# Driverless patrol robot for car parks

**Who and why**
- Operators of unstaffed car parks need number plates read and bays checked day and night.
- The product is a four-wheeled robot that follows a stored route, with a pan-tilt camera on top.

**Volume and maker**
- 50 a year.
- Built by a small sheet-metal and machining shop: no hard moulding tools for this product, and assembly by two fitters with hand tools.

**Size and mass**
- At most 1,050 mm long, 750 mm wide with the wheels turned, and 1,100 mm high at any camera angle.
- Mass 70 kg.

**Driving**
- At least 1.2 m/s.
- Ramps of 15 degrees, wet or dry. Steps of 20 mm, dry.
- Turns round within a 3.5 m lane.
- Leaves no tyre marks on coated floors.

**Stopping**
- A stop button, a touch on a bumper or a broken safety lead stops all motion.
- Stops within 0.8 m on dry, level floor, and holds on a wet ramp without power.
- Staff can push a dead robot away.

**Seeing**
- Camera lens at least 700 mm above the floor at any angle, with its own light.
- Looks all round without unwinding, and from 40 degrees down to 80 up.
- Returns to a stored view within 0.3 degrees.
- Senses obstacles at range ahead and to the sides, and close by behind.
- Carries our standard lidar: 109 mm across, 86 mm high, 0.87 kg, four M4 on an 88 mm circle.

**Power**
- 25.6 V system, three hours of patrol per charge.
- Charges itself at our dock: two contacts at the rear, 60 mm apart, 373 mm above the floor, 15 A.

**Environment and service**
- Rain and dust to IP55.
- Electronics come out without removing the camera. The battery comes out without lifting the robot.

The designer's answer:

## What a ramp and a 20 mm step ask

I expect wheel loads of 209 N in front and 185 N behind: 2 × (209 + 185) = 788 N, or 80 kg. That is over the 70 kg target, so I size everything at 80.

A 15 degree ramp pulls back with 788 × sin 15° = 204 N. On tyres of 140 mm radius, two driven wheels need 204 × 0.14 / 2 = 14.3 N m each, plus about 1 for rolling. The bought hub motor gives 18 N m, 25 at peak.

The step sets the wheel size. To push both front wheels up 20 mm from rest takes at most 418 × 72 / 120 = 251 N. The rear tyres grip with at least 0.7 × 370 = 259 N. The driven wheels must then lift themselves on the edge, which asks a friction of 72 / 120 = 0.6. A 200 mm tyre would ask 60 / 80 = 0.75 and would spin. So the tyres are 280 × 88.

## Turning without tyre marks

Four driven wheels without steering would need fewer parts. But turning on the spot drags the tyres sideways: up to 0.8 × 788 × 0.26 = 164 N m of scrub at every turn. That marks floors.

So the front wheels steer. A servo of 14 N m turns a crank whose two pins stand 56 mm apart. This spread turns the inner wheel 30 degrees and the outer 22. The scanner's corner then sweeps a circle of about 3.17 m.

The worst steering load is standing with the brakes on: 2 × 0.8 × 209 × 0.045 = 15 N m at the kingpins, or 14 at the crank. Tread twist comes on top and uses the servo's 20 N m peak.

## Keeping all four tyres loaded

A rigid frame lifts a wheel on an uneven joint, and loses that wheel's brake or drive. Double wishbones in front and trailing arms behind give each wheel about 20 mm each way.

All four coil-overs have 13 N/mm springs fitted at 94 mm. The front ones are 114 mm free and press with 260 N, the rear ones 110 mm and 208 N. At the front wheel that is 260 × cos 25° × 72 / 102 = 166 N; the wheel, brake and other unsprung parts make up the rest of the 209.

The arms are milled 6061-T6 on PTFE-lined bushes. One wishbone serves all four places. The frame is welded steel, mostly S235: square tube 25 × 1.5 with laser-cut 4 mm bulkheads. Shouldered webs set the 72 mm between the front bulkheads, because welding alone would let it wander.

## Stopping when something breaks

All brakes are spring-applied, so losing power stops the robot. The front brakes hold 12 N m each: 24 / 0.14 = 171 N. Alone they stop 80 kg from 1.5 m/s in 0.53 m.

Two stop buttons, all three contact edges and the brakes' release switches lie in the stop circuit. Two of the edges are on the bumpers. The third is foam, 20 mm thick, and wraps the round end of the scanner's corner. Bare, that corner would stand about 24 mm outside the wheels, where neither bumper reaches, and could strike a passer-by and drive on. A hand release on each brake lets staff push a dead robot, and its switch then bars driving.

## Weight low, electronics under a hatch

The 768 Wh pack is 430 mm long and lies across the middle, 110 mm above the floor. It slides out through a side door. In the upper box it would raise the centre of mass, which I estimate at 323 mm.

Most of the electronics stand on a 338 × 328 tray under a 400 × 342 roof hatch. The tray lifts out, and the pedestal stays. The drivers, main fuse, charge relay and loudspeaker stay on the deck, but their plugs are within reach of the hatch.

The wall, roof and deck are 5052 aluminium. The 2 mm shell wall alone weighs about 2.2 kg; steel would make it 6.4.

## Rain out, heat out

Louvres open downward into a duct on each side. The duct drains at the lowest row, and its only way into the box is a filtered fan. One fan draws in and the other blows out. At an estimated 15 m³/h, 90 W warms the air by 90 / (1.2 × 1005 × 15 / 3600) = 18 K at the outlet, about 9 K on average.

## A camera that stays where it points

The tilt axis lies 850 mm high on a 200 mm square pedestal. One pod hung 100 mm ahead of that axis would load it with 3.9 × 9.81 × 0.1 = 3.8 N m. So camera and lamp sit in two pods on the ends of one hollow shaft, close to balance.

A belt drive would need a brake or constant current. A steel worm on a 34-tooth bronze wheel, with a 4.8 degree lead, should hold by itself. The same drive serves both axes. The stepper gives 0.28 × 34 × 0.45 = 4.3 N m at low speed, and I count on 2.5 at working speed. Reaching 60 degrees a second in 0.2 s needs about 0.12 kg m² × 5.2 rad/s² = 0.6 N m plus seal drag. Backlash of 0.06 mm at 25.6 mm radius is 0.13 degrees.

Pan runs in two 6008 bearings and tilt in two 6004, all behind lip seals.

## Where the lidar can look

On top of the head, the lidar would turn with the camera and add the pan's slack to every map point. It stands ahead of the pedestal instead. The pedestal hides about 93 degrees behind it, so two ultrasonic sensors watch the rear. A plane scanner on the front left corner looks out about 0.4 m above the floor, below the lidar.

## Fifty a year

- **Flat and folded parts:** laser and press brake. The shell wall is punched and louvred on a turret press, then rolled at four corners.
- **Skirt and wheel covers:** vacuum-formed ASA, which needs only a simple form and 3 degrees of draft on the skirt.
- **Head housings:** sand-cast A356 with 4.5 mm walls. One pattern makes both halves. Milling them from solid would turn most of the block into chips.
- **Shafts and pivots:** turned and milled.
- **Bought:** motors, brakes, dampers, servo, bearings, sensors, battery and boxed electronics. Three circuit boards are made to order.

## Leads that move

Leads climb the hollow pedestal and pass a slip ring, the 14 mm spindle bore and the 11 mm tilt shaft bore. Motor and brake leads hang in slack loops for suspension and steering.

## Order of assembly

The welded frame takes steering, suspension and bumpers, then deck, posts and roof plate. The shell comes down with its sensors fitted, and lidar and pedestal go on top. The head is built aside and its left half closes last. The two pods, wheels, skirt halves, nose covers, battery, doors, tray and hatch follow, and come off the same way. The shell's leads are plugged in before the hatch shuts.

## Verdicts

- **Length:** met, 929 mm of 1,050.
- **Width:** met, about 650 mm straight ahead and 690 of 750 at full lock.
- **Height:** met, 978 mm of 1,100 at the highest hood corner.
- **Mass:** missed, 80 kg against 70. Even the battery weighs only 7 kg, so no single part can save 10: can the buyer take 80 kg, or must frame, drives and battery all become lighter?
- **Speed:** met, 1.5 m/s against 1.2.
- **Ramp, climbing:** to be tested. Nose first, at a wet friction of 0.5, the rear tyres grip 242 N against 218 needed. In reverse they grip only 115 N, so it must not back up a steep ramp.
- **Ramp, driving down:** missed nose first. The motors brake only the rear tyres, which grip 115 N wet and 161 dry against 190 needed. Backing down would grip, but only close-range sensors look that way. So before release the front brakes must give way to ones of 12 N m made for slipping, which add at least the missing 190 − 115 = 75 N; their heat, size and wear have to be worked out, since the same linings hold the parked robot.
- **Ramp, holding:** to be tested. Nose down, the front brakes hold 171 of the 204 N, and the hub motors' brakes must hold the other 33. Nose up, each of those must hold 4.6 N m.
- **Step:** to be tested. The sums meet it narrowly, at a dry friction of 0.7.
- **Turning:** met, 3.17 m of 3.5.
- **Tyre marks:** to be tested. The tyres drawn are black natural rubber; they must become a non-marking compound, and the grip be tested with it.
- **Stopping distance:** to be tested. The calculated 0.53 m leaves 0.18 s for the brakes' delay.
- **Stop circuit and pushing by hand:** provided; to be tested.
- **Lens height:** met, 785 mm at 45 degrees down, 700 asked. The lamp tilts with the camera; its reach, and reading plates by night, are to be tested.
- **View:** met, endless pan, 45 down to 90 up, 40 and 80 asked.
- **Stored view:** 0.13 degrees of backlash plus 0.05 for a motor step; stiffness to be tested.
- **Obstacle sensing:** provided ahead, at the sides and close behind; range to be tested.
- **Lidar:** met: 109 × 86 mm and 0.87 kg, on four M4 at 88 mm.
- **Dock contacts:** met in height and spacing; for the 15 A, relay and fuse take 20 and the contacts 25. They lie 46 mm inside the bumper's face, so docking is to be tested. Does the buyer's dock reach that far in? If not, the pads must move out.
- **Patrol time:** about 200 W gives 3.8 hours; to be tested.
- **IP55:** to be tested. Steering servo, hub motors and most lamps, sensors and switches on the outside have no IP class specified; they must be ordered to IP55, and the buyer must confirm the lidar's class.
- **Service:** met for the tray and the battery, whose four screws are reached from below in about 100 mm of room. The drivers, main fuse, charge relay and loudspeaker are screwed from under the deck; taking them out through the hatch is to be tested.
- **Making:** no hard moulding tools; assembly by two fitters with hand tools is to be tried.

Two weak spots remain. With its contact edge, the scanner's corner stands about 44 mm outside the wheels; the speed at which a touch there does no harm has to be tested. That holds for the bumpers too: a stop from full speed takes 0.53 m, and the edges give under 20 mm. So the sensors must slow the robot near people. The pan drive has no slip clutch, so nobody may use the head as a handle. Before release its teeth must be worked out for such a pull, or a clutch added.

The model doesn't have the changes named above yet: it still has the 80 kg robot's frame, drives and battery, black tyres, and front brakes that aren't made for slipping.

design.py (build123d, millimetres) builds the pieces and their assembly, and ends with product, the parts list, where each made piece names the folder of its shop programs. Its other words: bodies: what moves as one, the first standing still; joins: how the copies of a body hold; joints: a tree, each at 0 in the pose drawn; loops: pins that close a linkage; couples: gears, screws, belts and cables; rolls: how it runs on the floor; springs: their two ends; cables: drawn only; order: each copy with the way it comes from, and how far; show: about six seconds of the product at work; along: threaded on before the wire is fixed; yearly: how many are made in a year; spec: the ratings, loads, sizes and flows of such a product; drives: what moves each axis; tools: tool points with their payload. Part 1 of 6:

FILE: design.py
"""Wheeled inspection patrol robot: sprung, front-steered chassis, louvred equipment box, lidar and pan-tilt camera head.

The nose points to -y and the robot's left to +x. The origin lies on the floor, midway between the axles.
"""

from collections import defaultdict
from functools import cache
from math import acos, asin, atan2, cos, degrees, dist, hypot, pi, radians, sin, sqrt, tan

from build123d import *


# ---------------------------------------------------------------- standard sizes
PITCH = {2: 0.4, 3: 0.5, 4: 0.7, 5: 0.8, 6: 1, 8: 1.25, 10: 1.5}  # ISO metric coarse
CLEAR = {2: 2.4, 3: 3.4, 4: 4.5, 5: 5.5, 6: 6.6, 8: 9}  # ISO 273 clearance holes
CAP_HEAD = {2: (3.8, 1.5), 3: (5.5, 2.5), 4: (7, 3), 5: (8.5, 4), 6: (10, 5), 8: (13, 6), 10: (16, 8)}  # ISO 4762: head, key
BUTTON_HEAD = {3: (5.7, 1.65, 2), 4: (7.6, 2.2, 2.5), 5: (9.5, 2.75, 3), 6: (10.5, 3.3, 4)}  # ISO 7380: head, height, key
SUNK_HEAD = {3: (6.72, 2), 4: (8.96, 2.5), 5: (11.2, 3)}  # ISO 10642: head, key
LOCK_NUT = {6: (10, 5.2, 7), 8: (13, 6.8, 9.2), 16: (24, 10.5, 16)}  # ISO 7040 and DIN 985: flats, hexagon, height
THIN_NUT = {5: (8, 2.5), 6: (10, 3)}  # ISO 4035: flats, height
WASHER, WIDE_WASHER = {4: (4.3, 9, 0.8), 8: (8.4, 16, 1.6)}, (5, 18, 2)  # ISO 7089, ISO 7094: bore, outside, thickness
CLINCH = {3: (4.2, 6.3, 1.5), 4: (5.4, 7.9, 2), 5: (6.4, 8.7, 2), 6: (8.7, 11, 4)}  # self-clinching nuts: shank, body, height
GLAND = {12: (15, 22, 17), 16: (19, 25, 22)}  # EN 62444, pitch 1.5: flats, height, the lock nut's flats
RIVET_NUT = (7, 11, 16)  # closed-end M5: body, flange, length under the flange
BEARINGS = {"626": (6, 19, 6, 10.2), "6004": (20, 42, 12, 27), "6008": (40, 68, 15, 49), "6203": (17, 40, 12, 24.4)}  # bore, outside, width, inner ring
LEAD_IN, SEAT_PRESS = 0.5, 0.02  # an N7 seat is so much under its bearing

# ---------------------------------------------------------------- wheels
TYRE_R, TYRE_W, TREAD_PITCHES = 140, 88, 36
TRACK, WHEELBASE = 500, 520
AXLE_Y, AXLE_Z = WHEELBASE / 2, TYRE_R
RIM_R, RIM_FLANGE_R, RIM_HALF, BEAD_GRIP = 94, 102, 36, 2.2
HUB_FACE = 39  # from the wheel's middle plane
RIM_DISC, RIM_PILOT, RIM_PCD = (8, 13), 60, 80
COVER_T, COVER_SCREW_R, SPOKE_LEAN, SPOKE_RISE = 2, 24, 22, 2
COVER_DISH = [(0, 2.5), (14, 2.5), (18, 0), (31, 0), (68, 9), (76, 9), (98, 0), (100, -2.5)]  # radius, height of the inside over the hub's face
SPOKES = [[(32, 9), (38, 9), (68, 6), (76, 5), (87, 3), (97, 2)], [(32, 6), (38, 6), (68, 6), (76, 6), (87, 6), (97, 6)]]  # radius, half width: tapered, straight

# ---------------------------------------------------------------- frame
TUBE, TUBE_WALL, TUBE_R, PLATE, SLEEVE = 25, 1.5, 3, 4, (10, 1.5)
SLEEVE_HOLE = SLEEVE[0] + 0.2
FRAME_TOP, RAIL_X, RAIL_END = 342, 140, 355
RAIL_Z, CROSS_Y = FRAME_TOP - TUBE / 2, RAIL_END - TUBE / 2
LOW_RAIL_X, LOW_RAIL_Z, LOW_RAIL_END = 42.5, 116.5, 424
BULKHEAD_GAP, REAR_BULKHEAD_Y, WEB_H, WEB_TAB, TAB_PLAY = 72, 300, 40, 24, 0.2
SHELF_Z, SHELF_HALF = 178, 56
BATTERY, BATTERY_RAIL_Y, BATTERY_BOLT_X = (430, 110, 130), 35, 190
BAY_HALF, BAY_FOOT, BAY_Z, BAY_TOP, BAY_LEAN = 276, 78, 105, 338, 8
SHEET, BEND_R = 1.5, 2
BAY_LID_Z, BAY_LID_T, BAY_NOTCH, SCUPPER, SCUPPER_X, BATTERY_STOP = 260, 1, 110, (30, 6), 250, (90, 20)  # the notch: half its width
DRAIN_AT, DRAIN_HOLE = (240, 20), 8
GLAND_X, BAY_LEADS = -254, {"plus": (35, 16, 6.5), "signal": (0, 12, 4), "minus": (-35, 16, 6.5)}  # each lead has a gland of its own: y, thread, the lead's diameter
BATTERY_PLUG, BATTERY_PLUG_Z, BATTERY_PLUG_NOSE = (22, 36, 36), 96, (14, 28, 20)  # length, width and height; its middle over the pack's foot
POLE_Y, POLE_BARREL, POLE_PIN, POLE_RECESS = 7, 7, 5, 6  # the plug's two power contacts
DOOR_SCREW_X, DOOR_SCREW_Y, DOOR_SLOT, DOOR_FLANGE, DOOR_RETURN, DOOR_PLAY = 265, 40, 7, 22, 12, 2.5
DOOR_TOP, DOOR_FOAM_T, DOOR_GAP = 266, 6, 4  # the doors end under the skirt's edge; their foam, as cut and as squeezed
DOOR_HOOK, DOOR_SWING = (7, 5, 2), 10  # the hook's width, how far it reaches down the door, and its lead-in
BUMPER_D, BUMPER_WALL, EDGE_LEAD_HOLE = 25, 1.5, 6  # the tube behind the contact edge
BUMPER_Y, BUMPER_Z, BUMPER_HALF, BUMPER_SWEEP, BUMPER_BEND, BUMPER_END = 443.5, 118, 180, 18, 120, 71  # far enough out for the tyres to steer
EDGE_D, EDGE_AHEAD, BUMPER_CAP = 30, 6, (34, 14)  # the contact edge's round face, and how far its middle lies ahead of the tube's
APRON_T, APRON_HALF, APRON_REAR, APRON_BOLT_Y = 3, 135, 343, (354, 376)
APRON_Z = LOW_RAIL_Z + TUBE / 2
NOSE_Y, NOSE_CREASE_Z, NOSE_HALF, NOSE_FOOT_HALF, NOSE_TOP_HALF = 401, 247, 159, 136, 128
NOSE_LEAN, NOSE_RETURN, NOSE_NOTCH = (6, 11), 18, (38, 52, 7)
NOSE_EAR_Z, NOSE_EAR_X, NOSE_FLANGE = 291, (82, 94), (76, 56)  # its top edge follows the skirt's, so that it comes out under it
NOSE_FOOT_SCREW, NOSE_TOP_SCREW_X, NOSE_POST, DRIVER_HOLE = (98, 370), 64, (10, 40), 10
NOSE_TOP_Z = FRAME_TOP - TUBE - NOSE_POST[1]

# ---------------------------------------------------------------- suspension and steering
PIVOT_X, WISHBONE, WISHBONE_RISE, WISHBONE_T = 70, 102, 40, 18
PIN, BUSH_D, FLANGE_T, END_PLAY = 10, 12, 1, 0.2  # ISO 7379 shoulder screws in ISO 3547 flanged bushes
KINGPIN_X, KINGPIN_PLAY, CARRIER_W, FORK_W = 205, 0.4, 24, 50
KNUCKLE_R, KNUCKLE_HALF, KNUCKLE_FLAT, STEER_ARM, STEER_ARM_T, STEER_SCREW = 20, 22, 15, 70, 6, 15
CARRIER_EARS = (-27, 33)
HUB_BEARING_Z, HUB_SLEEVE, HUB_FLATS = (-18, 8), 52, 48  # from the wheel's middle plane; the sleeve's flats drive the brake's disc
BRAKE, BRAKE_PCD, BRAKE_PLATE_T, BRAKE_SHIM, BRAKE_TONGUE = (112, 16), 100, 3, (17, 24, 2), 12  # the front brakes, whose shim is a DIN 988 ring
DAMPER_L, DAMPER_EYE, DAMPER_BORE, DAMPER_SEAT, DAMPER_SPACER, DAMPER_TRAVEL = 150, 20, 12, 28, 10, 13
FRONT_DAMPER_ARM, FRONT_DAMPER_LEAN, REAR_DAMPER_ARM, REAR_DAMPER_LEAN = 72, 25, 108, 15
TRAIL, TRAIL_T, TRAIL_SHAFT, TRAIL_BUSH_D, TRAIL_FLANGE_T, AXLE_D, TORQUE_SCREW, TORQUE_T = 158, 14, 20, 23, 1.5, 17, 27, 8
SIDE_PLATE_X = RAIL_X + TUBE / 2
TRAIL_IN = SIDE_PLATE_X + PLATE + DAMPER_SPACER + DAMPER_EYE
TRAIL_OUT, TRAIL_Y = TRAIL_IN + TRAIL_T, AXLE_Y - TRAIL
TRAIL_HUB = TRAIL_OUT - (SIDE_PLATE_X + PLATE + END_PLAY + TRAIL_FLANGE_T)
CRANK_PIN, CRANK_T, CRANK_LIMIT, CRANK_STOP_R, CRANK_STOP = (28, 65), 8, 29, 48, 8
STEER_Z, ROD_END_W, ROD_END_L, ROD_END_THREAD, ROD_END_HOLE = AXLE_Z + KNUCKLE_FLAT, 12, 30, 12, 6.2
TIE_Y, TIE_Z, TIE_L = STEER_ARM - AXLE_Y, STEER_Z - ROD_END_W / 2, KINGPIN_X - CRANK_PIN[0]
SERVO_Y, SERVO_PILOT, SERVO_PCD, SERVO_SHAFT, SERVO_KEY = TIE_Y + CRANK_PIN[1], 40, 52, 14, (5, 2.3)  # 60 mm planetary gearbox flange; DIN 6885 keyway

# ---------------------------------------------------------------- body
BOX_HALF, BOX_FRONT, BOX_REAR, BOX_R = 285, -390, 410, 42
DECK_T, BAND_T, WALL_T = 3, 1, 2
DECK_Z, BAND_TOP, WALL_TOP, ROOF_Z = FRAME_TOP + DECK_T, 401, 500, 530
ROOF_T, ROOF_SLOPE, ROOF_BEND_R = 2, 49, 6
FORM_EDGE, FORM_DRAFT = 10, 3  # the skirt is formed from 4 mm sheet
WALL_FLANGE, WALL_SCREW_IN, SEAM, DECK_IN, DECK_TAPE_W = 22, 15, 0.4, 3, 6
LOUVRE, LOUVRE_PITCH, LOUVRE_ROWS, LOUVRE_COLUMNS, LOUVRE_Y, LOUVRE_Z = (82, 12, 4), (105, 21.5), 3, 6, 8, 441
BAFFLE_SCREW_Y, BAFFLE_SCREW_Z = (-303, 0, 303), 418  # from the middle of the louvres
BAFFLE_HALF, BAFFLE_T, BAFFLE_STEP, BAFFLE_LIP, BAFFLE_Z, DAM_T = 318, 1, 30, 10, (410, LOUVRE_Z - LOUVRE[1] / 2, ROOF_Z - ROOF_T), 10
SENSOR_Z, HEADLAMP_X, SONAR_X, PANEL_HOLE, SWITCH_HOLE = 373, 139, 169, 16.5, 22.5
STOP_AT, MAIN_SWITCH_AT, SOCKET_AT, DOCK_X = (-70, 450), (70, 450), (80, SENSOR_Z), (-30, 30)  # on the rear wall
ROOF_STOP_AT = (-185, -60)  # a second stop button, right of the pedestal, within reach from the front and the sides
SONAR_D, SWITCH_D, DOCK_D, BAND_PLAY = 26, 30, 36, (1, 5)  # the fittings' flanges; the band's holes are so much wider in front, and at its two ends
SKIRT_T, SKIRT_CHAMFER, SKIRT_LEDGE = 3.2, 8, 30
SKIRT_SEAM = 1  # between the front and the rear half, which come off past the bay and the wheels
SKIRT_PLAN = [(187, -396, 30), (283, -382, 14), (296, -360, 30), (296, 419, 22)]  # x, y, corner radius; mirrored
SKIRT_CORNER_Z = 286
SKIRT_SIDE_EDGE = [(0, 272), (128, 272), (208, 307), (310, 307), (350, SKIRT_CORNER_Z)]  # y, z; mirrored
SKIRT_END_EDGE = [(0, 284), (62, 284), (90, 295), (166, 295), (184, SKIRT_CORNER_Z)]  # x, z; mirrored
LAMP, LAMP_X, LAMP_Z, LAMP_SCREWS = (80, 30, 6), 231, 309, 50
BLOCK_HALF, BLOCK_REACH, BLOCK_H, SCANNER_AT, SCANNER_SCREWS = 39, (-23, 101), 47, (72, -9), 30
BLOCK_END_R, CORNER_EDGE, CORNER_EDGE_LEAD_Z = 38, (46, 20, 3, 43), 18  # the contact edge round the block's end: where its legs begin, its thickness, its foot and top
BLOCK_SCREWS = [(-13, -17), (-13, 17)]
ANTENNA_Y = 272
POST_D, POST_Y, POST_HEAD_HOLE, DECK_BOLT_Y, ROOF_PLATE_T = 16, (-315, -200, -30), 12, (-160, 240), 5
ROOF_PLATE_Z = ROOF_Z - ROOF_T - ROOF_PLATE_T
GASKET_T, GASKET_GAP, PANEL_SEAL_T, PANEL_SEAL_GAP = 2, 1.6, 1, 0.8  # rubber, as cut and as squeezed
FOAM_T, FOAM_GAP, TAPE_T, TAPE_GAP = 3, 2, 2, 1.4  # closed-cell foam, as cut and as squeezed
FOAM_HOLE = RIVET_NUT[1] - 0.4  # it grips the flange of its rivet nut
HATCH, HATCH_Y, HATCH_RIM, HATCH_T = (400, 342), 185, 22, 2
LIDAR_Y, LIDAR_D, LIDAR_H, LIDAR_WINDOW, LIDAR_PCD = -301, 109, 86, (18, 68), 88
PLINTH, PLINTH_Y, PLINTH_SCREW, PLINTH_SEAT, PLINTH_TOP = (130, 142, 24), -291, (54, 59), (11, 7), 6
PAN_Y, PEDESTAL, PEDESTAL_R, PEDESTAL_T, PEDESTAL_Z, PEDESTAL_TOP_T = -116, 200, 18, 2, 664, 8
PEDESTAL_BORE, PEDESTAL_PCD, HEAD_SCREW = 168, 144, 85

# ---------------------------------------------------------------- electronics
BATTERY_VOLTS = 25.6
ISOLATOR, ISOLATOR_AT, TRAY, TRAY_T = (20, 15), (110, 135), (330, 328), 2  # the tray lies under the hatch, and lifts out through it
TRAY_Z = DECK_Z + ISOLATOR[1] + TRAY_T
TRAY_UNITS = {"Computer": ((170, 130, 55), (-77, 122)), "Inertial unit": ((40, 30, 20), (0, 38)),
              "Ethernet switch": ((90, 70, 28), (-117, 225)), "Router": ((90, 70, 28), (-19, 225)), "Converter": ((100, 60, 30), (84, 225)),
              "Drive fuse block": ((54, 84, 32), (-70, 305)), "Contactor": ((60, 50, 58), (0, 305)), "Live fuse block": ((54, 84, 32), (70, 305))}  # size, place
DECK_UNITS = {"Wheel driver": ((70, 120, 35), [(210, 200), (-210, 200)]), "Main fuse": ((30, 70, 26), [(-187, 95)]), "Charge relay": ((40, 84, 30), [(-228, 95)]),
              "Loudspeaker": ((60, 70, 70), [(215, 88)])}
SPEAKER_CONE = 44  # it sounds down through the deck
FAN, FAN_SCREWS, FAN_T, FAN_Y, FAN_Z = 80, 71.5, 25, 57, 481  # 80 mm fan: holes on a 71.5 square; so far behind the middle of the louvres, it lies beside the hatch
GUARD, GUARD_T, FILTER_T, FILTER_CAP_T, BARB = 83, 4, 8, 1.5, 0.6
CONTROL_BOARD, CONTROL_BOARD_AT, CONTROL_BOARD_SCREW_IN, STANDOFF, BOARD_T = (-75, 75, -50, 65), (88, 122), 6, 10, 1.6  # the board's four edges
GROMMET_HOLE, GROMMET_BORE = 22, 16
BAY_GROMMETS = {name: (-228, y) for name, (y, _, _) in BAY_LEADS.items()}
SERVO_GROMMETS, EDGE_GROMMETS = [(-175, SERVO_Y + 32 * k) for k in (-1, 0, 1)], [(-185, -340), (-185, 340)]
SIDE_GROMMETS = [(190, 300), (195, -290), (225, 345), (178, -255)]  # hub motor, front lamp, rear lamp, front brake; mirrored
GROMMETS = [*BAY_GROMMETS.values(), *SERVO_GROMMETS, *EDGE_GROMMETS, *[(s * x, y) for x, y in SIDE_GROMMETS for s in (1, -1)]]  # one for each lead
SOCKET_H = 7  # JST VH, XH, XA, PH and GH
CONTROL_SOCKETS = {"24 V in": (-67, 27.5), "Markers": (-50, 42), "Head": (-30, 42), "Fans": (-12, 42), "Lamps": (12, 42), "Contactor": (26, 42), "Left brake": (40, 42), "Right brake": (54, 42),
                   "Front edge": (12, 57), "Rear edge": (26, 57), "Left front brake": (40, 57), "Right front brake": (54, 57), "Stop button": (66, 26), "Roof button": (66, 5),
                   "CAN": (66, -12), "Charger": (66, -26), "Corner edge": (58, -42), "Pan motor": (44, -42), "Battery": (29, -42), "Pan home": (15, -42), **{f"Sonar {k + 1}": (13 * k - 54, -42) for k in range(4)}}
HEAD_SOCKETS = {"Slip ring": (0, 57), "Tilt motor": (49, 27), "Tilt home": (59, 0), "Net in": (22, -54), "Net out": (11, -56), "Camera": (0, -57), "Lamp": (-12, -56), "Wiper": (-32, -42)}

# ---------------------------------------------------------------- pan-tilt head
TILT_Z, BARREL_R, BARREL_HALF, BARREL_EDGE, NECK_R, NECK_BOTTOM, NECK_BLEND = 850, 83, 83, 4, 80, 751.5, 20
CAST_WALL, CAST_DRAFT, STOCK, RIM_STOCK = 4.5, 1.5, 2, 4
SEAM_SCREWS, SEAM_LUG, SEAM_POCKET, SEAM_DOWEL_Y = [(74, -63), (52, 58)], 12, 8.5, 76  # y, z from the tilt axis
BASE_PLATE_T, BASE_FLANGE, BASE_FLANGE_T, BASE_R, BASE_TOP = 3, 186, 6, 92, 750
BASE_Z = PEDESTAL_Z + BASE_PLATE_T
BASE_PLATE_SCREW = (62, 84)
MODULE, WHEEL_TEETH, WORM_D, WORM_HALF, WHEEL_W, WHEEL_BORE, WHEEL_HUB, BACKLASH = 1.5, 34, 18, 8, 10, 30, (46, 22), 0.06
LEAD_ANGLE = degrees(asin(MODULE / WORM_D))
WHEEL_D = MODULE * WHEEL_TEETH / cos(radians(LEAD_ANGLE))
WORM_LEAD, CENTRES = pi * WHEEL_D / WHEEL_TEETH, round((WHEEL_D + WORM_D) / 2, 2)
LUG_FACE, MOTOR_FACE, EAR_FACE, HOME_Z = 27, 28.5, 27, 14  # from the worm wheel's middle
CARRIER_LUGS, SENSOR_LUG, LUG_R = [(46, -12), (46, 12)], (-46, 0), 7
DOWEL_LUG, CARRIER_DOWEL, DOWEL_HOLE = (49, 0), (5, 12), 6  # opposite the mesh, where it sets the centre distance
TILT_RANGE, STOP_PIN, STOP_PIN_REACH, OVERRUN = (-45, 90), (5, 20), 29.5, 2.5  # the pins meet the worm's carrier so far beyond the range
NEMA, NEMA_SCREWS, NEMA_PILOT, NEMA_L, KEY = 42, 31, 22, 34, (4, 14, 2.5)  # NEMA 17; DIN 6885 key, a small one for the hollow shafts: width, length, depth in the shaft
PAN_WHEEL_Z, PAN_BEARING_Z, PAN_BOSS_R, PAN_BOSS_TOP, SEAL_CAP_PCD = 690, (720, 743), 43, 760, 77
SPINDLE_Z, SPINDLE_FLANGE, SPINDLE_PCD, SPINDLE_BORE, SPINDLE_PILOT = (675, 768, 776), 74, 60, 14, 24
TILT_WHEEL_X, TILT_BEARING_X, TILT_BORE, TILT_END, FLANGE_X = -20, 52, 11, 96, 82
PAN_SHOULDER, TILT_SHOULDER = 62, 36  # the bores beside the bearings
TILT_SEAT, TILT_SHIM = BEARINGS["6004"][1] + 0.02, (30, 42, 1.5)  # an H7 seat; behind the right bearing lies a DIN 988 ring, behind the left a wave washer
HEAD_BOARD_D, HEAD_BOARD_BORE, SLIP_RING_PCD = 130, 36, 35
POD_X, POD_R, POD_FLAT, POD_HALF, POD_WALL, POD_SCREW = 137, 55, 49, 80, 3, (43, 25)
POD_MOUNT, POD_BORE, POD_PLUG = (20, 8), 34, 25
SEAM_SPACER, LID_SPACER = (4.3, 7), (3.2, 5)  # rings in the rubber gaskets, which the screws clamp through
BEZEL_T, POD_CAP_T, CAMERA_WINDOW, LAMP_WINDOW, GLASS_T = 10, 12, (44, 52), (70, 78), 3
HOOD_R, HOOD_T, HOOD_HALF, HOOD_SIDE, HOOD_DROP, HOOD_INBOARD, HOOD_POST_Y = 71, 1.5, 106, 61, 37, 44, 56
LENS_D, LENS_H, LENS_PITCH, LED_BOARD_D, LED_BOARD_PCD, LED_SPACER = 22, 11, 23.5, 88, 79, (6, 8)
WIPER_AT, WIPER_REACH, WIPER_PARK, WIPER_SWEEP = (-8, -39), (17, 62), 140, 100  # the blade's two ends, from the pivot: it crosses the whole aperture
WIPER_HUB, WIPER_GAP, WIPER_SCREW_X, WIPER_SET_Z = (18, 10), 0.3, 5.5, 3
WIPER_ARM_T, WIPER_BEND, WIPER_BEND_R, WIPER_FREE = 0.3, 8, 1.5, 5  # the arm is bent 5 degrees further than it sits, 2.5 at the saddle: 0.9 N on the blade
BLADE_H, BLADE_PRESS, SADDLE, SADDLE_Z = 3.5, 0.2, (10, 7), 7.5  # the saddle's seat lies so high over the glass
ZOOM, ZOOM_SCREWS, SLED_HALF, SLED_SCREW = (50, 56, 90), [(13, 18), (-13, 18), (0, 66)], 19, (35, 13)  # three holes in each side of the block: up, and back from the bezel

X, Y, Z = Vector(1, 0, 0), Vector(0, 1, 0), Vector(0, 0, 1)
ADD, CUT, KEEP = Mode.ADD, Mode.SUBTRACT, Mode.INTERSECT
STANDING = (Align.CENTER, Align.CENTER, Align.MIN)
SIDES = (1, -1)
FRONT = Plane(origin=(0, 0, 0), x_dir=X, z_dir=-Y)  # sketches in x and z
SIDE = Plane.YZ  # sketches in y and z


# ================================================================ features
def at(origin, z=Z, x=None):
    """A place with its own z and x directions."""
    z = Vector(z).normalized()
    x = Vector(x) if x is not None else (X if abs(z.X) < 0.9 else Y)
    return Plane(origin=origin, z_dir=z, x_dir=x - z * x.dot(z)).location


def polar(r, angle):
    return r * cos(radians(angle)), r * sin(radians(angle))


def circle_of(d, count, start=0):
    return [polar(d / 2, start + k * 360 / count) for k in range(count)]


def corners(x, y):
    return [(sx * x, sy * y) for sx in SIDES for sy in SIDES]


def on(z, points):
    return [(x, y, z) for x, y, *_ in points]


def mirrored(half):
    """An outline from its right half."""
    return [*half, *[(-p[0], *p[1:]) for p in reversed(half) if p[0]]]


def outline(points, radius=0, plane=Plane.XY):
    """A polygon with rounded corners; a third number in a point is that corner's radius."""
    if sum(a[0] * b[1] - a[1] * b[0] for a, b in zip(points, [*points[1:], points[0]])) < 0:
        points = points[::-1]
    with BuildSketch(plane) as sketch:
        Polygon(*[p[:2] for p in points], align=None)
        for p in points:
            if r := p[2] if len(p) > 2 else radius:
                fillet(sketch.vertices().sort_by_distance((*p[:2], 0))[0], r)
    return sketch.sketch


def rectangle(x0, x1, y0, y1):
    return [(x0, y0), (x1, y0), (x1, y1), (x0, y1)]


def prism(points, z0, z1, radius=0, plane=Plane.XY, mode=ADD):
    extrude(outline(points, radius, plane.offset(z0)), z1 - z0, dir=plane.z_dir, mode=mode)


def block(x0, x1, y0, y1, z0, z1, radius=0, mode=ADD):
    prism(rectangle(x0, x1, y0, y1), z0, z1, radius, mode=mode)


def turned(profile, places=(Location(),), mode=ADD):
    """A half section of (radius, z), revolved about the z of each place."""
    body = revolve(outline(profile, plane=Plane.XZ), Axis.Z, mode=Mode.PRIVATE)
    with Locations(*places):
        add(body, mode=mode)


def rods(d, length, starts, along=Z, mode=ADD):
    with Locations(*[at(p, along) for p in starts]):
        Cylinder(d / 2, length, align=STANDING, mode=mode)


def holes(d, depth, starts, along=-Z):
    rods(d, depth, starts, along, CUT)


def bores(d, depth, starts, along=-Z, lead=LEAD_IN):
    """Holes with a lead-in or a countersink at the mouth."""
    turned([(0, 0), (d / 2 + lead, 0), (d / 2, lead), (d / 2, depth), (0, depth)], [at(p, along) for p in starts], CUT)


def tapped(d, depth, starts, along=-Z):
    """Blind threads, drilled two pitches deeper."""
    core, end = (d - PITCH[d]) / 2, depth + 2 * PITCH[d]
    turned([(0, 0), (d / 2, 0), (d / 2, depth), (core, depth), (core, end), (0, end)], [at(p, along) for p in starts], CUT)


def slot(length, width, depth, place, mode=CUT):
    with BuildSketch(Plane(place)) as sketch:
        SlotOverall(length, width)
    extrude(sketch.sketch, depth, dir=Plane(place).z_dir, mode=mode)


def hexagon(flats, z0, z1, mode=ADD):
    prism(circle_of(flats / cos(pi / 6), 6), z0, z1, mode=mode)


def sleeve(bore, outside, length, edge=0.3):
    """The half section of a plain ring with broken edges."""
    a, b = bore / 2, outside / 2
    return [(a + edge, 0), (b - edge, 0), (b, edge), (b, length - edge), (b - edge, length), (a + edge, length), (a, length - edge), (a, edge)]


def flange(a, b, out, up, angle, length, t=SHEET, r=BEND_R):
    """Bends sheet on from the edge a to b toward up. Gives the plane of the new leg's inside, with y along the leg."""
    a, b, out, up = (Vector(v) for v in (a, b, out, up))
    out, up, way = out.normalized(), up.normalized(), Vector(polar(1, angle))
    plane = Plane(origin=a, x_dir=out, z_dir=out.cross(up))
    inner, outer = ([Vector(0, r) + Vector(polar(radius, share * angle - 90)) for share in (0, 0.5, 1)] for radius in (r, r + t))
    with BuildSketch(plane) as section:
        with BuildLine():
            ThreePointArc(*inner)
            ThreePointArc(*outer)
            Line(inner[0], outer[0])
            Polyline(inner[2], *([inner[2] + way * length, outer[2] + way * length] if length else []), outer[2])
        make_face()
    extrude(section.sketch, (b - a).length, dir=(b - a).normalized())
    leg, normal = out * way.X + up * way.Y, up * way.X - out * way.Y
    return Plane(origin=(a + b) / 2 + out * inner[2].X + up * inner[2].Y, x_dir=leg.cross(normal), z_dir=normal)


def spot(plane, *point):
    return plane.from_local_coords(Vector(*point))


def polar_vector(first, second, angle):
    """The direction that is turned by angle from first toward second."""
    return first * cos(radians(angle)) + second * sin(radians(angle))


# ================================================================ frame: welded steel
def bay_y(z):
    """How far the battery bay's leaning walls stand from the middle at this height."""
    return BAY_FOOT - (z - BAY_Z) * tan(radians(BAY_LEAN))


def damper_top(lower, lean):
    return lower[0] - DAMPER_L * sin(radians(lean)), lower[1] + DAMPER_L * cos(radians(lean))


def swing(pivot, foot, top):
    """How far an arm turns down and up until its damper meets its end stops."""
    arm, post = dist(pivot, foot), dist(pivot, top)
    rest, *ends = (degrees(acos((arm ** 2 + post ** 2 - (DAMPER_L + k * DAMPER_TRAVEL) ** 2) / (2 * arm * post))) for k in (0, 1, -1))
    return [round(rest - end, 2) for end in ends]


FRONT_DAMPER_FOOT, REAR_DAMPER_FOOT = (PIVOT_X + FRONT_DAMPER_ARM, AXLE_Z - WISHBONE_RISE), (TRAIL_Y + REAR_DAMPER_ARM, AXLE_Z)
FRONT_DAMPER_TOP, REAR_DAMPER_TOP = damper_top(FRONT_DAMPER_FOOT, FRONT_DAMPER_LEAN), damper_top(REAR_DAMPER_FOOT, REAR_DAMPER_LEAN)
FRONT_SWING, REAR_SWING = swing((PIVOT_X, AXLE_Z - WISHBONE_RISE), FRONT_DAMPER_FOOT, FRONT_DAMPER_TOP), swing((TRAIL_Y, AXLE_Z), REAR_DAMPER_FOOT, REAR_DAMPER_TOP)
BULKHEAD_Y = (-AXLE_Y - BULKHEAD_GAP / 2 - PLATE, -AXLE_Y + BULKHEAD_GAP / 2, REAR_BULKHEAD_Y)  # front faces
CRANK_STOP_ANGLE = degrees(atan2(*CRANK_PIN)) + CRANK_LIMIT + 2 + degrees(asin((9 + CRANK_STOP / 2) / CRANK_STOP_R))
CRANK_STOPS = [(s * CRANK_STOP_R * sin(radians(CRANK_STOP_ANGLE)), -CRANK_STOP_R * cos(radians(CRANK_STOP_ANGLE))) for s in SIDES]


def square_tube(y0, y1):
    """Tube 25 x 25 x 1.5 along y."""
    half = TUBE / 2
    prism(rectangle(-half, half, -half, half), -y1, -y0, TUBE_R, FRONT)
    prism(rectangle(TUBE_WALL - half, half - TUBE_WALL, TUBE_WALL - half, half - TUBE_WALL), -y1, -y0, TUBE_R - TUBE_WALL, FRONT, CUT)


def sleeve_holes(spots):
    """Chamfered on both sides for a weld that is dressed flush."""
    for s in SIDES:
        bores(SLEEVE_HOLE, TUBE / 2, [(0, y, s * TUBE / 2) for y in spots], -s * Z, TUBE_WALL - 0.2)


@cache
def make_upper_rail():
    with BuildPart() as rail:
        square_tube(-RAIL_END, RAIL_END)
        sleeve_holes(DECK_BOLT_Y)
        holes(POST_HEAD_HOLE, TUBE, [(0, y, TUBE / 2) for y in POST_Y])  # room for the posts' screws and their key
    return rail.part


@cache
def make_cross_tube():
    with BuildPart() as tube:
        square_tube(TUBE / 2 - RAIL_X, RAIL_X - TUBE / 2)
        sleeve_holes([s * NOSE_TOP_SCREW_X for s in SIDES])
    return tube.part


@cache
def make_lower_rail():
    with BuildPart() as rail:
        square_tube(-LOW_RAIL_END, 0)
        split(bisect_by=Plane(origin=(0, -bay_y(LOW_RAIL_Z), 0), z_dir=polar_vector(-Y, Z, BAY_LEAN)))
        sleeve_holes([-y for y in APRON_BOLT_Y])
    return rail.part


@cache
def make_crush_sleeve():
    """Welded into a tube wherever a bolt goes through it."""
    with BuildPart() as tube:
        rods(SLEEVE[0], TUBE, [(0, 0, 0)])
        holes(SLEEVE[0] - 2 * SLEEVE[1], TUBE, [(0, 0, TUBE)])
    return tube.part


@cache
def make_bulkhead():
    rail_in, rail_under, play = RAIL_X - TUBE / 2, FRAME_TOP - TUBE, TUBE / 2 + 0.2
    slot_x, slot_z = (PLATE + TAB_PLAY) / 2, (WEB_TAB + TAB_PLAY) / 2
    with BuildPart() as plate:
        prism(mirrored([(84, 88, 8), (84, 195, 20), (100, 250, 20), (SIDE_PLATE_X, 302, 8), (SIDE_PLATE_X, rail_under), (rail_in, rail_under), (rail_in, FRAME_TOP)]), 0, PLATE)
        prism(mirrored([(48, 196), (62, 255), (120, 322)]), 0, PLATE, 8, mode=CUT)
        block(-45, 45, 140, SHELF_Z - 10, 0, PLATE, 8, CUT)
        block(-21, 21, 100, 130, 0, PLATE, 8, CUT)
        for s in SIDES:
            block(s * PIVOT_X - slot_x, s * PIVOT_X + slot_x, AXLE_Z - slot_z, AXLE_Z + slot_z, 0, PLATE, mode=CUT)
            block(s * LOW_RAIL_X - play, s * LOW_RAIL_X + play, LOW_RAIL_Z - play, LOW_RAIL_Z + play, 0, PLATE, TUBE_R, CUT)
            holes(PIN, PLATE, [(s * PIVOT_X, AXLE_Z + k * WISHBONE_RISE, PLATE) for k in SIDES])
            holes(8.4, PLATE, [(s * FRONT_DAMPER_TOP[0], FRONT_DAMPER_TOP[1], PLATE)])
    return plate.part


@cache
def make_bulkhead_web():
    """Stands between two wishbone pivots. The front bulkheads are clamped against its shoulders and its tabs are welded from outside, so the cut sets their gap, to 0.1."""
    shoulder, end = BULKHEAD_GAP / 2, BULKHEAD_GAP / 2 + PLATE
    with BuildPart() as web:
        block(-shoulder, shoulder, -WEB_H / 2, WEB_H / 2, -PLATE / 2, PLATE / 2)
        block(-end, end, -WEB_TAB / 2, WEB_TAB / 2, -PLATE / 2, PLATE / 2)
        holes(PLATE / 2, PLATE, on(PLATE / 2, corners(shoulder, WEB_TAB / 2)))  # reliefs, so that the shoulders seat
        slot(BULKHEAD_GAP - 20, WEB_H - 18, PLATE, Pos(0, 0, -PLATE / 2))
    return web.part


@cache
def make_side_plate():
    low, reach = AXLE_Z - 18, REAR_DAMPER_TOP[0] + 26
    with BuildPart() as plate:
        prism([(bay_y(low), low), (TRAIL_Y + 20, low, 12), (reach, 275, 20), (reach, BAY_TOP), (bay_y(BAY_TOP), BAY_TOP)], 0, PLATE)
        prism([(88, 180), (118, 180), (156, 255), (140, 298), (72, 298)], 0, PLATE, 10, mode=CUT)
        holes(TRAIL_SHAFT + 0.2, PLATE, [(TRAIL_Y, AXLE_Z, PLATE)])
        holes(8.4, PLATE, on(PLATE, [REAR_DAMPER_TOP]))
    return plate.part


@cache
def make_servo_shelf():
    with BuildPart() as shelf:
        block(-SHELF_HALF, SHELF_HALF, BULKHEAD_Y[1] + PLATE - SERVO_Y, -bay_y(SHELF_Z) - SERVO_Y, 0, PLATE)
        holes(SERVO_PILOT + 0.2, PLATE, [(0, 0, PLATE)])
        holes(CLEAR[5], PLATE, on(PLATE, circle_of(SERVO_PCD, 4, 45)))
        holes(CLEAR[CRANK_STOP], PLATE, on(PLATE, CRANK_STOPS))
        slot(2 * CRANK_PIN[0] + 28, 28, PLATE, Pos(0, -CRANK_PIN[1]))  # lets the rod ends' screws in
    return shelf.part


def bay_wall_plane(s):
    """The inside of a bay wall: y runs up the wall from the end of its bend."""
    up, inward = polar_vector(Z, -s * Y, BAY_LEAN), polar_vector(-s * Y, -Z, BAY_LEAN)
    return Plane(origin=Vector(0, s * BAY_FLOOR_HALF, BAY_Z + SHEET + BEND_R) - inward * BEND_R, x_dir=up.cross(inward), z_dir=inward)


BAY_FLOOR_HALF = BAY_FOOT - (SHEET + BEND_R) * tan(radians(90 + BAY_LEAN) / 2)
DOOR_X = BAY_HALF + DOOR_GAP  # the door's inside


def up_bay_wall(z):
    return (z - bay_wall_plane(1).origin.Z) / cos(radians(BAY_LEAN))


@cache
def make_bay_half():
    """A wall with half of the floor; two are butt-welded along the middle. Notch and scuppers lie lower than the lid's top, and drain it."""
    top, sill, under_rail = up_bay_wall(BAY_TOP - 1), up_bay_wall(BAY_LID_Z + BAY_LID_T - 0.5), up_bay_wall(FRAME_TOP - TUBE) - SHEET * tan(radians(BAY_LEAN))
    (width, reach, lead), face, door_top = DOOR_HOOK, DOOR_X + SHEET, up_bay_wall(DOOR_TOP)
    hook = [(BAY_HALF, door_top + 1.5, 0), (face, door_top + 1.5, 0.5), (face, door_top - reach + lead, 0), (face + lead, door_top - reach, 0), (face + width, door_top - reach, 2),
            (face + width, door_top + width + 2, 4), (BAY_HALF, door_top + 2 * width, 0)]
    with BuildPart() as bay:
        block(-BAY_HALF, BAY_HALF, 0, BAY_FLOOR_HALF, BAY_Z, BAY_Z + SHEET)
        wall = flange((-BAY_HALF, BAY_FLOOR_HALF, BAY_Z + SHEET), (BAY_HALF, BAY_FLOOR_HALF, BAY_Z + SHEET), Y, Z, 90 + BAY_LEAN, top)
        prism(rectangle(-BAY_NOTCH, BAY_NOTCH, sill, top + 20), -SHEET, 0, 10, wall, CUT)
        for s in SIDES:
            prism(rectangle(s * (RAIL_X - TUBE / 2 - 0.2), s * BAY_HALF, under_rail, top + 1), -SHEET, 0, plane=wall, mode=CUT)
            prism(rectangle(s * SCUPPER_X - SCUPPER[0] / 2, s * SCUPPER_X + SCUPPER[0] / 2, sill, sill + SCUPPER[1]), -SHEET, 0, 2, wall, CUT)
            prism([(s * x, up, r) for x, up, r in hook], -SHEET, 0, plane=wall)
            holes(CLEAR[6], SHEET, [(s * BATTERY_BOLT_X, BATTERY_RAIL_Y, BAY_Z + SHEET)])
            holes(CLINCH[4][0], SHEET, [(s * DOOR_SCREW_X, DOOR_SCREW_Y, BAY_Z + SHEET)])
        holes(DRAIN_HOLE, SHEET, on(BAY_Z + SHEET, [DRAIN_AT]))
    return bay.part


@cache
def make_bay_lid():
    """Seam-welded between the walls, it shuts the bay against the wheels' spray. The glands stand beyond the battery's stop, out of its way."""
    half = bay_y(BAY_LID_Z + BAY_LID_T) - SHEET / cos(radians(BAY_LEAN))
    with BuildPart() as lid:
        block(-BAY_HALF, BAY_HALF, -half, half, 0, BAY_LID_T)
        for y, size, _ in BAY_LEADS.values():
            holes(size + 0.5, BAY_LID_T, [(GLAND_X, y, BAY_LID_T)])
    return lid.part


@cache
def make_battery_stop():
    """Stands across the rails' far end: against it, the battery's threads lie over their holes."""
    with BuildPart() as stop:
        prism(mirrored([(BATTERY_STOP[0] / 2, 0), (BATTERY_STOP[0] / 2, BATTERY_STOP[1], 5)]), 0, PLATE)
    return stop.part


@cache
def make_battery_rail():
    with BuildPart() as rail:
        block(-BATTERY[0] / 2, BATTERY[0] / 2, -8, 8, 0, PLATE, 3)
        holes(CLEAR[6], PLATE, [(s * BATTERY_BOLT_X, 0, PLATE) for s in SIDES])
    return rail.part


@cache
def make_bay_door():
    """Its top edge goes under the bay's two hooks; it swings shut, and is screwed under the floor. The returns stand clear of the walls, and the slots take up the welded width."""
    edge = [[spot(bay_wall_plane(s), 0, up, BEND_R - SHEET - DOOR_PLAY) + X * DOOR_X for up in (0, up_bay_wall(DOOR_TOP))] for s in SIDES]
    foot, half = BAY_Z + BEND_R, edge[0][0].Y - 3
    with BuildPart() as door:
        prism(mirrored([(half, foot), (edge[0][0].Y, edge[0][0].Z), (edge[0][1].Y, edge[0][1].Z)]), DOOR_X, DOOR_X + SHEET, plane=SIDE)
        flange((DOOR_X, -half, foot), (DOOR_X, half, foot), -Z, -X, 90, DOOR_FLANGE)
        for s, (low, high) in zip(SIDES, edge):
            flange(low, high, -bay_wall_plane(s).z_dir, -X, 90, DOOR_RETURN)
            slot(DOOR_SLOT, CLEAR[4], SHEET, at((DOOR_SCREW_X, s * DOOR_SCREW_Y, BAY_Z), -Z, Y))
    return door.part


@cache
def make_door_gasket():
    """Stuck into the door; the edges of the bay's floor, walls and lid press into it."""
    def rim(side, end, radius):
        return mirrored([(bay_y(z) - side, z, radius) for z in (BAY_Z + end, DOOR_TOP - end)])

    with BuildPart() as gasket:
        prism(rim(1 - DOOR_PLAY, 0.5, 3), 0, DOOR_FOAM_T)
        prism(rim(12, 12, 5), 0, DOOR_FOAM_T, mode=CUT)
    return gasket.part


def end_to_end(half):
    """The half section of a piece whose ends are alike, from that of its upper end."""
    return [*[(r, -z) for r, z in half], *half[::-1]]


PIVOT_SHAFT_HALF, PIVOT_SHAFT_D, PIVOT_SHAFT_THREAD = TRAIL_OUT + TRAIL_FLANGE_T + END_PLAY, 22, (10, 22)
PIVOT_SHAFT_PROFILE = end_to_end([(0, PIVOT_SHAFT_HALF), (TRAIL_SHAFT / 2 - 1.02, PIVOT_SHAFT_HALF), (TRAIL_SHAFT / 2 - 0.02, PIVOT_SHAFT_HALF - 1), (TRAIL_SHAFT / 2 - 0.02, SIDE_PLATE_X), (PIVOT_SHAFT_D / 2, SIDE_PLATE_X)])


@cache
def make_pivot_shaft():
    with BuildPart() as shaft:
        turned(PIVOT_SHAFT_PROFILE)
        for s in SIDES:
            tapped(*PIVOT_SHAFT_THREAD, [(0, 0, s * PIVOT_SHAFT_HALF)], -s * Z)
    return shaft.part


# ================================================================ bumpers and nose covers
def bumper_end(s):
    """The middle of the tube's end, and the way that it points."""
    way = polar_vector(s * X, Y, BUMPER_SWEEP)
    return Vector(s * (BUMPER_HALF + BUMPER_BEND * sin(radians(BUMPER_SWEEP))), BUMPER_BEND * (1 - cos(radians(BUMPER_SWEEP)))) + way * BUMPER_END, way


def bumper_end_place(s):
    """At the tube's end: z points out of it, and x ahead."""
    return at(*bumper_end(s), -Y)


def bumper_path():
    with BuildLine(mode=Mode.PRIVATE) as path:
        Line((-BUMPER_HALF, 0), (BUMPER_HALF, 0))
        for s in SIDES:
            end, way = bumper_end(s)
            TangentArc((s * BUMPER_HALF, 0), end - way * BUMPER_END, tangent=s * X)
            Line(end - way * BUMPER_END, end)
    return path.wire()


@cache
def make_bumper_tube():
    path = bumper_path()
    with BuildPart() as tube:
        with BuildSketch(Plane(bumper_end_place(-1))):
            Circle(BUMPER_D / 2)
            Circle(BUMPER_D / 2 - BUMPER_WALL, mode=CUT)
        sweep(path=path)
        holes(EDGE_LEAD_HOLE, BUMPER_D + 2, [(0, -BUMPER_D / 2 - 1, 0)], Y)
    return tube.part


@cache
def make_bumper_plate():
    front = -BUMPER_Y + sqrt((BUMPER_D / 2) ** 2 - (APRON_Z - BUMPER_Z) ** 2)
    with BuildPart() as plate:
        prism(mirrored([(APRON_HALF - 25, front, 0), (APRON_HALF, -NOSE_Y - 10, 10), (APRON_HALF, -APRON_REAR - 16, 6), (APRON_HALF - 16, -APRON_REAR, 6)]), 0, APRON_T)
        holes(CLEAR[6], APRON_T, [(s * LOW_RAIL_X, -y, APRON_T) for s in SIDES for y in APRON_BOLT_Y])
        holes(CLEAR[5], APRON_T, [(s * NOSE_FOOT_SCREW[0], -NOSE_FOOT_SCREW[1], APRON_T) for s in SIDES])
        holes(DRIVER_HOLE, APRON_T, [(s * NOSE_TOP_SCREW_X, -CROSS_Y, APRON_T) for s in SIDES])  # the driver's way to the nose cover's upper screws
    return plate.part


@cache
def make_nose_cover():
    """Two facets with a crease between them, returns at the sides, two feet and a top flange."""
    low_lean, high_lean = NOSE_LEAN
    down, inward = polar_vector(-Z, Y, low_lean), polar_vector(Y, Z, low_lean)
    lower = Plane(origin=Vector(0, -NOSE_Y, NOSE_CREASE_Z) + inward * SHEET, x_dir=(-down).cross(inward), z_dir=inward)
    foot_z = APRON_Z + APRON_T
    drop = (lower.origin.Z + BEND_R * inward.Z - (foot_z + SHEET + BEND_R)) / cos(radians(low_lean))
    notch_top, notch_foot, notch_h = NOSE_NOTCH
    with BuildPart() as nose:
        prism(mirrored([(notch_top, notch_h - drop), (notch_foot, -drop), (NOSE_FOOT_HALF, -drop), (NOSE_HALF, 0)]), -SHEET, 0, plane=lower)
        upper = flange(spot(lower, -NOSE_HALF, 0), spot(lower, NOSE_HALF, 0), -down, inward, low_lean + high_lean, 0)
        rise = (NOSE_TOP_Z - SHEET - BEND_R - upper.origin.Z - BEND_R * upper.z_dir.Z) / cos(radians(high_lean))
        ear = (NOSE_EAR_Z - upper.origin.Z) / cos(radians(high_lean))
        prism(mirrored([(NOSE_HALF, 0), (NOSE_TOP_HALF, ear), (NOSE_EAR_X[1], ear), (NOSE_EAR_X[0], rise)]), -SHEET, 0, plane=upper)
        flange(spot(upper, -NOSE_FLANGE[0], rise), spot(upper, NOSE_FLANGE[0], rise), upper.y_dir, upper.z_dir, 90 - high_lean, NOSE_FLANGE[1])
        for s in SIDES:
            flange(spot(lower, s * (notch_foot + 10), -drop), spot(lower, s * (NOSE_FOOT_HALF - 12), -drop), down, inward, 90 - low_lean, 26)
            for facet, half, length, gaps in ((lower, NOSE_FOOT_HALF, -drop, (7, 2)), (upper, NOSE_TOP_HALF, ear, (8, 8))):
                a, b = spot(facet, s * NOSE_HALF, 0), spot(facet, s * half, length)
                along = (b - a).normalized()
                out = along.cross(facet.z_dir)
                flange(a + along * gaps[0], b - along * gaps[1], out if out.X * a.X > 0 else -out, facet.z_dir, 90, NOSE_RETURN)
        for s in SIDES:
            holes(CLINCH[5][0], SHEET, [(s * NOSE_FOOT_SCREW[0], -NOSE_FOOT_SCREW[1], foot_z + SHEET)])
            holes(CLEAR[5], SHEET, [(s * NOSE_TOP_SCREW_X, -CROSS_Y, NOSE_TOP_Z)])
    return nose.part


# ================================================================ suspension and steering
WISHBONE_HALF = BULKHEAD_GAP / 2 - FLANGE_T - END_PLAY
FORK_GAP = CARRIER_W / 2 + FLANGE_T + END_PLAY / 2


@cache
def make_wishbone():
    """x runs outward from the frame pivot. One piece serves all four places; the damper takes the boss of the lower ones."""
    half, fork, tip, boss = WISHBONE_HALF, FORK_W / 2, WISHBONE + 10, BULKHEAD_GAP / 2 + PLATE
    with BuildPart() as arm:
        prism([(-10, -half, 3), (FRONT_DAMPER_ARM - 22, -half, 8), (FRONT_DAMPER_ARM - 12, -boss, 5), (FRONT_DAMPER_ARM + 11, -boss, 3), (FRONT_DAMPER_ARM + 13, -fork, 5),
               (tip, -fork, 3), (tip, -FORK_GAP, 1), (WISHBONE - 20, -FORK_GAP, 5), (WISHBONE - 20, FORK_GAP, 5), (tip, FORK_GAP, 1), (tip, fork, 3),
               (WISHBONE - 20, fork, 20), (16, half, 20), (-10, half, 3)], -WISHBONE_T / 2, WISHBONE_T / 2)
        prism([(12, -24), (60, -24), (70, -12), (70, 15), (12, 23)], -WISHBONE_T / 2, WISHBONE_T / 2, 7, mode=CUT)
        for s in SIDES:
            bores(BUSH_D, half, [(0, s * half, 0)], -s * Y)
        bores(PIN, FORK_W, [(WISHBONE, -fork, 0)], Y)
        tapped(8, 16, [(FRONT_DAMPER_ARM, -boss, 0)], Y)
    return arm.part


CARRIER_PIVOT = PIVOT_X + WISHBONE - KINGPIN_X
CARRIER_JAWS = (-KNUCKLE_FLAT - FLANGE_T, KNUCKLE_FLAT + STEER_ARM_T + FLANGE_T + KINGPIN_PLAY)

@cache
def make_kingpin_carrier():
    """Lies flat: x outward from the kingpin, y upward from the axle."""
    (bottom, top), (low, high), back, boss = CARRIER_EARS, CARRIER_JAWS, CARRIER_PIVOT - 12, WISHBONE_RISE + 12
    with BuildPart() as carrier:
        prism([(back, -boss, 10), (back + 24, -boss, 10), (back + 27, bottom, 5), (12, bottom, 1), (12, low, 1), (back + 14, low, 5), (back + 14, high, 5),
               (12, high, 1), (12, top, 1), (back + 27, top, 5), (back + 24, boss, 10), (back, boss, 10)], -CARRIER_W / 2, CARRIER_W / 2)
        for s in SIDES:
            bores(BUSH_D, CARRIER_W / 2, [(CARRIER_PIVOT, k * WISHBONE_RISE, s * CARRIER_W / 2) for k in SIDES], -s * Z)
        bores(PIN, top - bottom, [(0, top, 0)], -Y)
    return carrier.part


STUB = TRACK / 2 - KINGPIN_X
STUB_SEAT = (STUB + HUB_BEARING_Z[0], STUB + HUB_BEARING_Z[1] + BEARINGS["6203"][2])
STUB_END = STUB_SEAT[1] + LOCK_NUT[16][2] + 3
KNUCKLE_PROFILE = [(0, -KNUCKLE_HALF), (KNUCKLE_R - 1, -KNUCKLE_HALF), (KNUCKLE_R, 1 - KNUCKLE_HALF), (KNUCKLE_R, KNUCKLE_HALF - 1), (KNUCKLE_R - 1, KNUCKLE_HALF),
                   (8.5, KNUCKLE_HALF), (8.5, STUB_SEAT[1] - 4), (8, STUB_SEAT[1] - 3), (8, STUB_END - 1), (7, STUB_END), (0, STUB_END)]


@cache
def make_knuckle():
    """The stub axle lies along z and ends in M16 x 1.5; the kingpin lies along y."""
    with BuildPart() as knuckle:
        turned(KNUCKLE_PROFILE)
        for s in SIDES:
            block(-KNUCKLE_R, KNUCKLE_R, *sorted((s * KNUCKLE_FLAT, s * 30)), -KNUCKLE_HALF, KNUCKLE_HALF, mode=CUT)
            bores(BUSH_D, KNUCKLE_FLAT, [(0, s * KNUCKLE_FLAT, 0)], -s * Y)
        tapped(5, 12, [(0, KNUCKLE_FLAT, s * STEER_SCREW) for s in SIDES], -Y)
    return knuckle.part


@cache
def make_steering_arm():
    """Of its two tongues, the outer one keys the brake plate."""
    root, tip, half = KNUCKLE_HALF - 1, KNUCKLE_HALF + BRAKE_PLATE_T, BRAKE_TONGUE / 2
    with BuildPart() as arm:
        prism(mirrored([(14, -13, 6), (root, -half, 1), (tip, -half, 0.5), (tip, half, 0.5), (root, half, 1), (10, 34, 20), (9, STEER_ARM + 9, 8)]), 0, STEER_ARM_T)
        bores(BUSH_D, STEER_ARM_T, [(0, 0, STEER_ARM_T)])
        holes(ROD_END_HOLE, STEER_ARM_T, [(0, STEER_ARM, STEER_ARM_T)])
        bores(CLEAR[5], STEER_ARM_T, [(s * STEER_SCREW, 0, STEER_ARM_T) for s in SIDES], lead=(SUNK_HEAD[5][0] - CLEAR[5]) / 2)
    return arm.part


BRAKE_SCREWS = circle_of(BRAKE_PCD, 3, 30)


@cache
def make_brake_plate():
    """Carries the front brake. The axle nut clamps it against the knuckle's shoulder; the window takes the steering arm's tongue, 670 N at 12 N m."""
    half = (BRAKE_TONGUE + TAB_PLAY) / 2
    with BuildPart() as plate:
        with BuildSketch():
            Circle(28)
            for point in BRAKE_SCREWS:
                SlotCenterPoint(Vector(point) / 2, point, 16)
        extrude(amount=BRAKE_PLATE_T)
        holes(BEARINGS["6203"][0] + 0.25, BRAKE_PLATE_T, [(0, 0, BRAKE_PLATE_T)])
        holes(CLEAR[5], BRAKE_PLATE_T, on(BRAKE_PLATE_T, BRAKE_SCREWS))
        block(-half, half, KNUCKLE_FLAT - 2 * TAB_PLAY, KNUCKLE_FLAT + STEER_ARM_T + 2 * TAB_PLAY, 0, BRAKE_PLATE_T, mode=CUT)
    return plate.part


@cache
def make_steering_crank():
    """The spread of the two pins turns the inner wheel further."""
    with BuildPart() as crank:
        with BuildSketch() as sketch:
            Circle(17)
            for s in SIDES:
                pin = Vector(s * CRANK_PIN[0], -CRANK_PIN[1])
                SlotCenterPoint(pin / 2, pin, 18)
            Polygon((0, 0), (-CRANK_PIN[0], -CRANK_PIN[1]), (CRANK_PIN[0], -CRANK_PIN[1]), align=None)
        extrude(amount=CRANK_T)
        bores(SERVO_SHAFT, CRANK_T, [(0, 0, CRANK_T)])
        block(0, SERVO_SHAFT / 2 + SERVO_KEY[1], -SERVO_KEY[0] / 2, SERVO_KEY[0] / 2, 0, CRANK_T, mode=CUT)
        holes(ROD_END_HOLE, CRANK_T, [(s * CRANK_PIN[0], -CRANK_PIN[1], CRANK_T) for s in SIDES])
    return crank.part


TIE_ROD_HALF = TIE_L / 2 - ROD_END_L + 10
TIE_ROD_D, TIE_ROD_THREAD = 8, 18
TIE_ROD_PROFILE = end_to_end([(0, TIE_ROD_HALF), (2.3, TIE_ROD_HALF), (3, TIE_ROD_HALF - 0.7), (3, TIE_ROD_HALF - TIE_ROD_THREAD), (TIE_ROD_D / 2, TIE_ROD_HALF - TIE_ROD_THREAD - 1)])


@cache
def make_tie_rod():
    with BuildPart() as rod:
        turned(TIE_ROD_PROFILE)
    return rod.part


@cache
def make_trailing_arm():
    """x runs from the pivot to the axle; z = 0 is the face toward the wheel, and the hub stands inward."""
    tail = TRAIL + TORQUE_SCREW + 10
    half = [(REAR_DAMPER_ARM - 20, 13, 60), (TRAIL - 24, 13, 20), (TRAIL - 10, 19, 12), (TRAIL + 12, 19, 12), (tail, 9, 6)]
    with BuildPart() as arm:
        prism([(0, 17.5, 0), *half, *[(x, -y, r) for x, y, r in half[::-1]], (0, -17.5, 0)], 0, TRAIL_T)
        rods(36, TRAIL_HUB, [(0, 0, 0)])
        bores(TRAIL_BUSH_D, TRAIL_HUB / 2, [(0, 0, TRAIL_HUB)])
        bores(TRAIL_BUSH_D, TRAIL_HUB / 2, [(0, 0, 0)], Z)
        bores(AXLE_D, TRAIL_T, [(TRAIL, 0, 0)], Z)
        holes(8, TRAIL_T, [(REAR_DAMPER_ARM, 0, TRAIL_T)])
        holes(6, TRAIL_T, [(TRAIL + TORQUE_SCREW, 0, TRAIL_T)])
    return arm.part


@cache
def make_torque_plate():
    with BuildPart() as plate:
        prism([(-17, -17, 14), (10, -17, 14), (TORQUE_SCREW + 9, -8, 7), (TORQUE_SCREW + 9, 8, 7), (10, 17, 14), (-17, 17, 14)], 0, TORQUE_T)
        with BuildSketch():
            Circle(8.2)
            Rectangle(20, 13.2, mode=KEEP)  # the axle's flats
        extrude(amount=TORQUE_T, mode=CUT)
        holes(CLEAR[6], TORQUE_T, [(TORQUE_SCREW, 0, TORQUE_T)])
    return plate.part


def ring(profile):
    with BuildPart() as part:
        turned(profile)
    return part.part


DAMPER_SPACER_PROFILE, DAMPER_SLEEVE_PROFILE = sleeve(8.2, 20, DAMPER_SPACER), sleeve(8.2, DAMPER_BORE - 0.04, DAMPER_EYE, 0.2)
HUB_SPACER_PROFILE = sleeve(17.25, 23, HUB_BEARING_Z[1] - HUB_BEARING_Z[0] - BEARINGS["6203"][2])


@cache
def make_damper_spacer():
    return ring(DAMPER_SPACER_PROFILE)


@cache
def make_damper_sleeve():
    """Clamped tight by its screw; the damper's eye turns on it."""
    return ring(DAMPER_SLEEVE_PROFILE)


@cache
def make_hub_spacer():
    return ring(HUB_SPACER_PROFILE)


# ================================================================ wheels: z points outward from the middle plane
HUB_FLANGE_Z, HUB_SEAT = -2, (BEARINGS["6203"][1] - SEAT_PRESS) / 2
HUB_PROFILE = [(20.5, HUB_BEARING_Z[0]), (HUB_SLEEVE / 2 - 0.5, HUB_BEARING_Z[0]), (HUB_SLEEVE / 2, HUB_BEARING_Z[0] + 0.5), (HUB_SLEEVE / 2, HUB_FLANGE_Z),
               (47.5, HUB_FLANGE_Z), (48, HUB_FLANGE_Z + 0.5), (48, RIM_DISC[0] - 0.5), (47.5, RIM_DISC[0]),
               (RIM_PILOT / 2 - 0.03, RIM_DISC[0]), (RIM_PILOT / 2 - 0.03, HUB_FACE - 1), (RIM_PILOT / 2 - 1, HUB_FACE), (20.5, HUB_FACE), (HUB_SEAT, HUB_FACE - 0.5),
               (HUB_SEAT, HUB_BEARING_Z[1]), (17.5, HUB_BEARING_Z[1]), (17.5, HUB_BEARING_Z[0] + 12), (HUB_SEAT, HUB_BEARING_Z[0] + 12), (HUB_SEAT, HUB_BEARING_Z[0] + 0.5)]
RIM_SCREWS, COVER_SCREWS = circle_of(RIM_PCD, 4, 45), circle_of(2 * COVER_SCREW_R + 1, 3, 45)


@cache
def make_front_hub():
    with BuildPart() as hub:
        turned(HUB_PROFILE)
        for s in SIDES:
            block(-HUB_SLEEVE / 2, HUB_SLEEVE / 2, *sorted((s * HUB_FLATS / 2, s * HUB_SLEEVE)), HUB_BEARING_Z[0], HUB_FLANGE_Z, mode=CUT)
        holes(6, RIM_DISC[0] - HUB_FLANGE_Z, on(RIM_DISC[0], RIM_SCREWS))
        tapped(4, 10, on(HUB_FACE, COVER_SCREWS))
    return hub.part
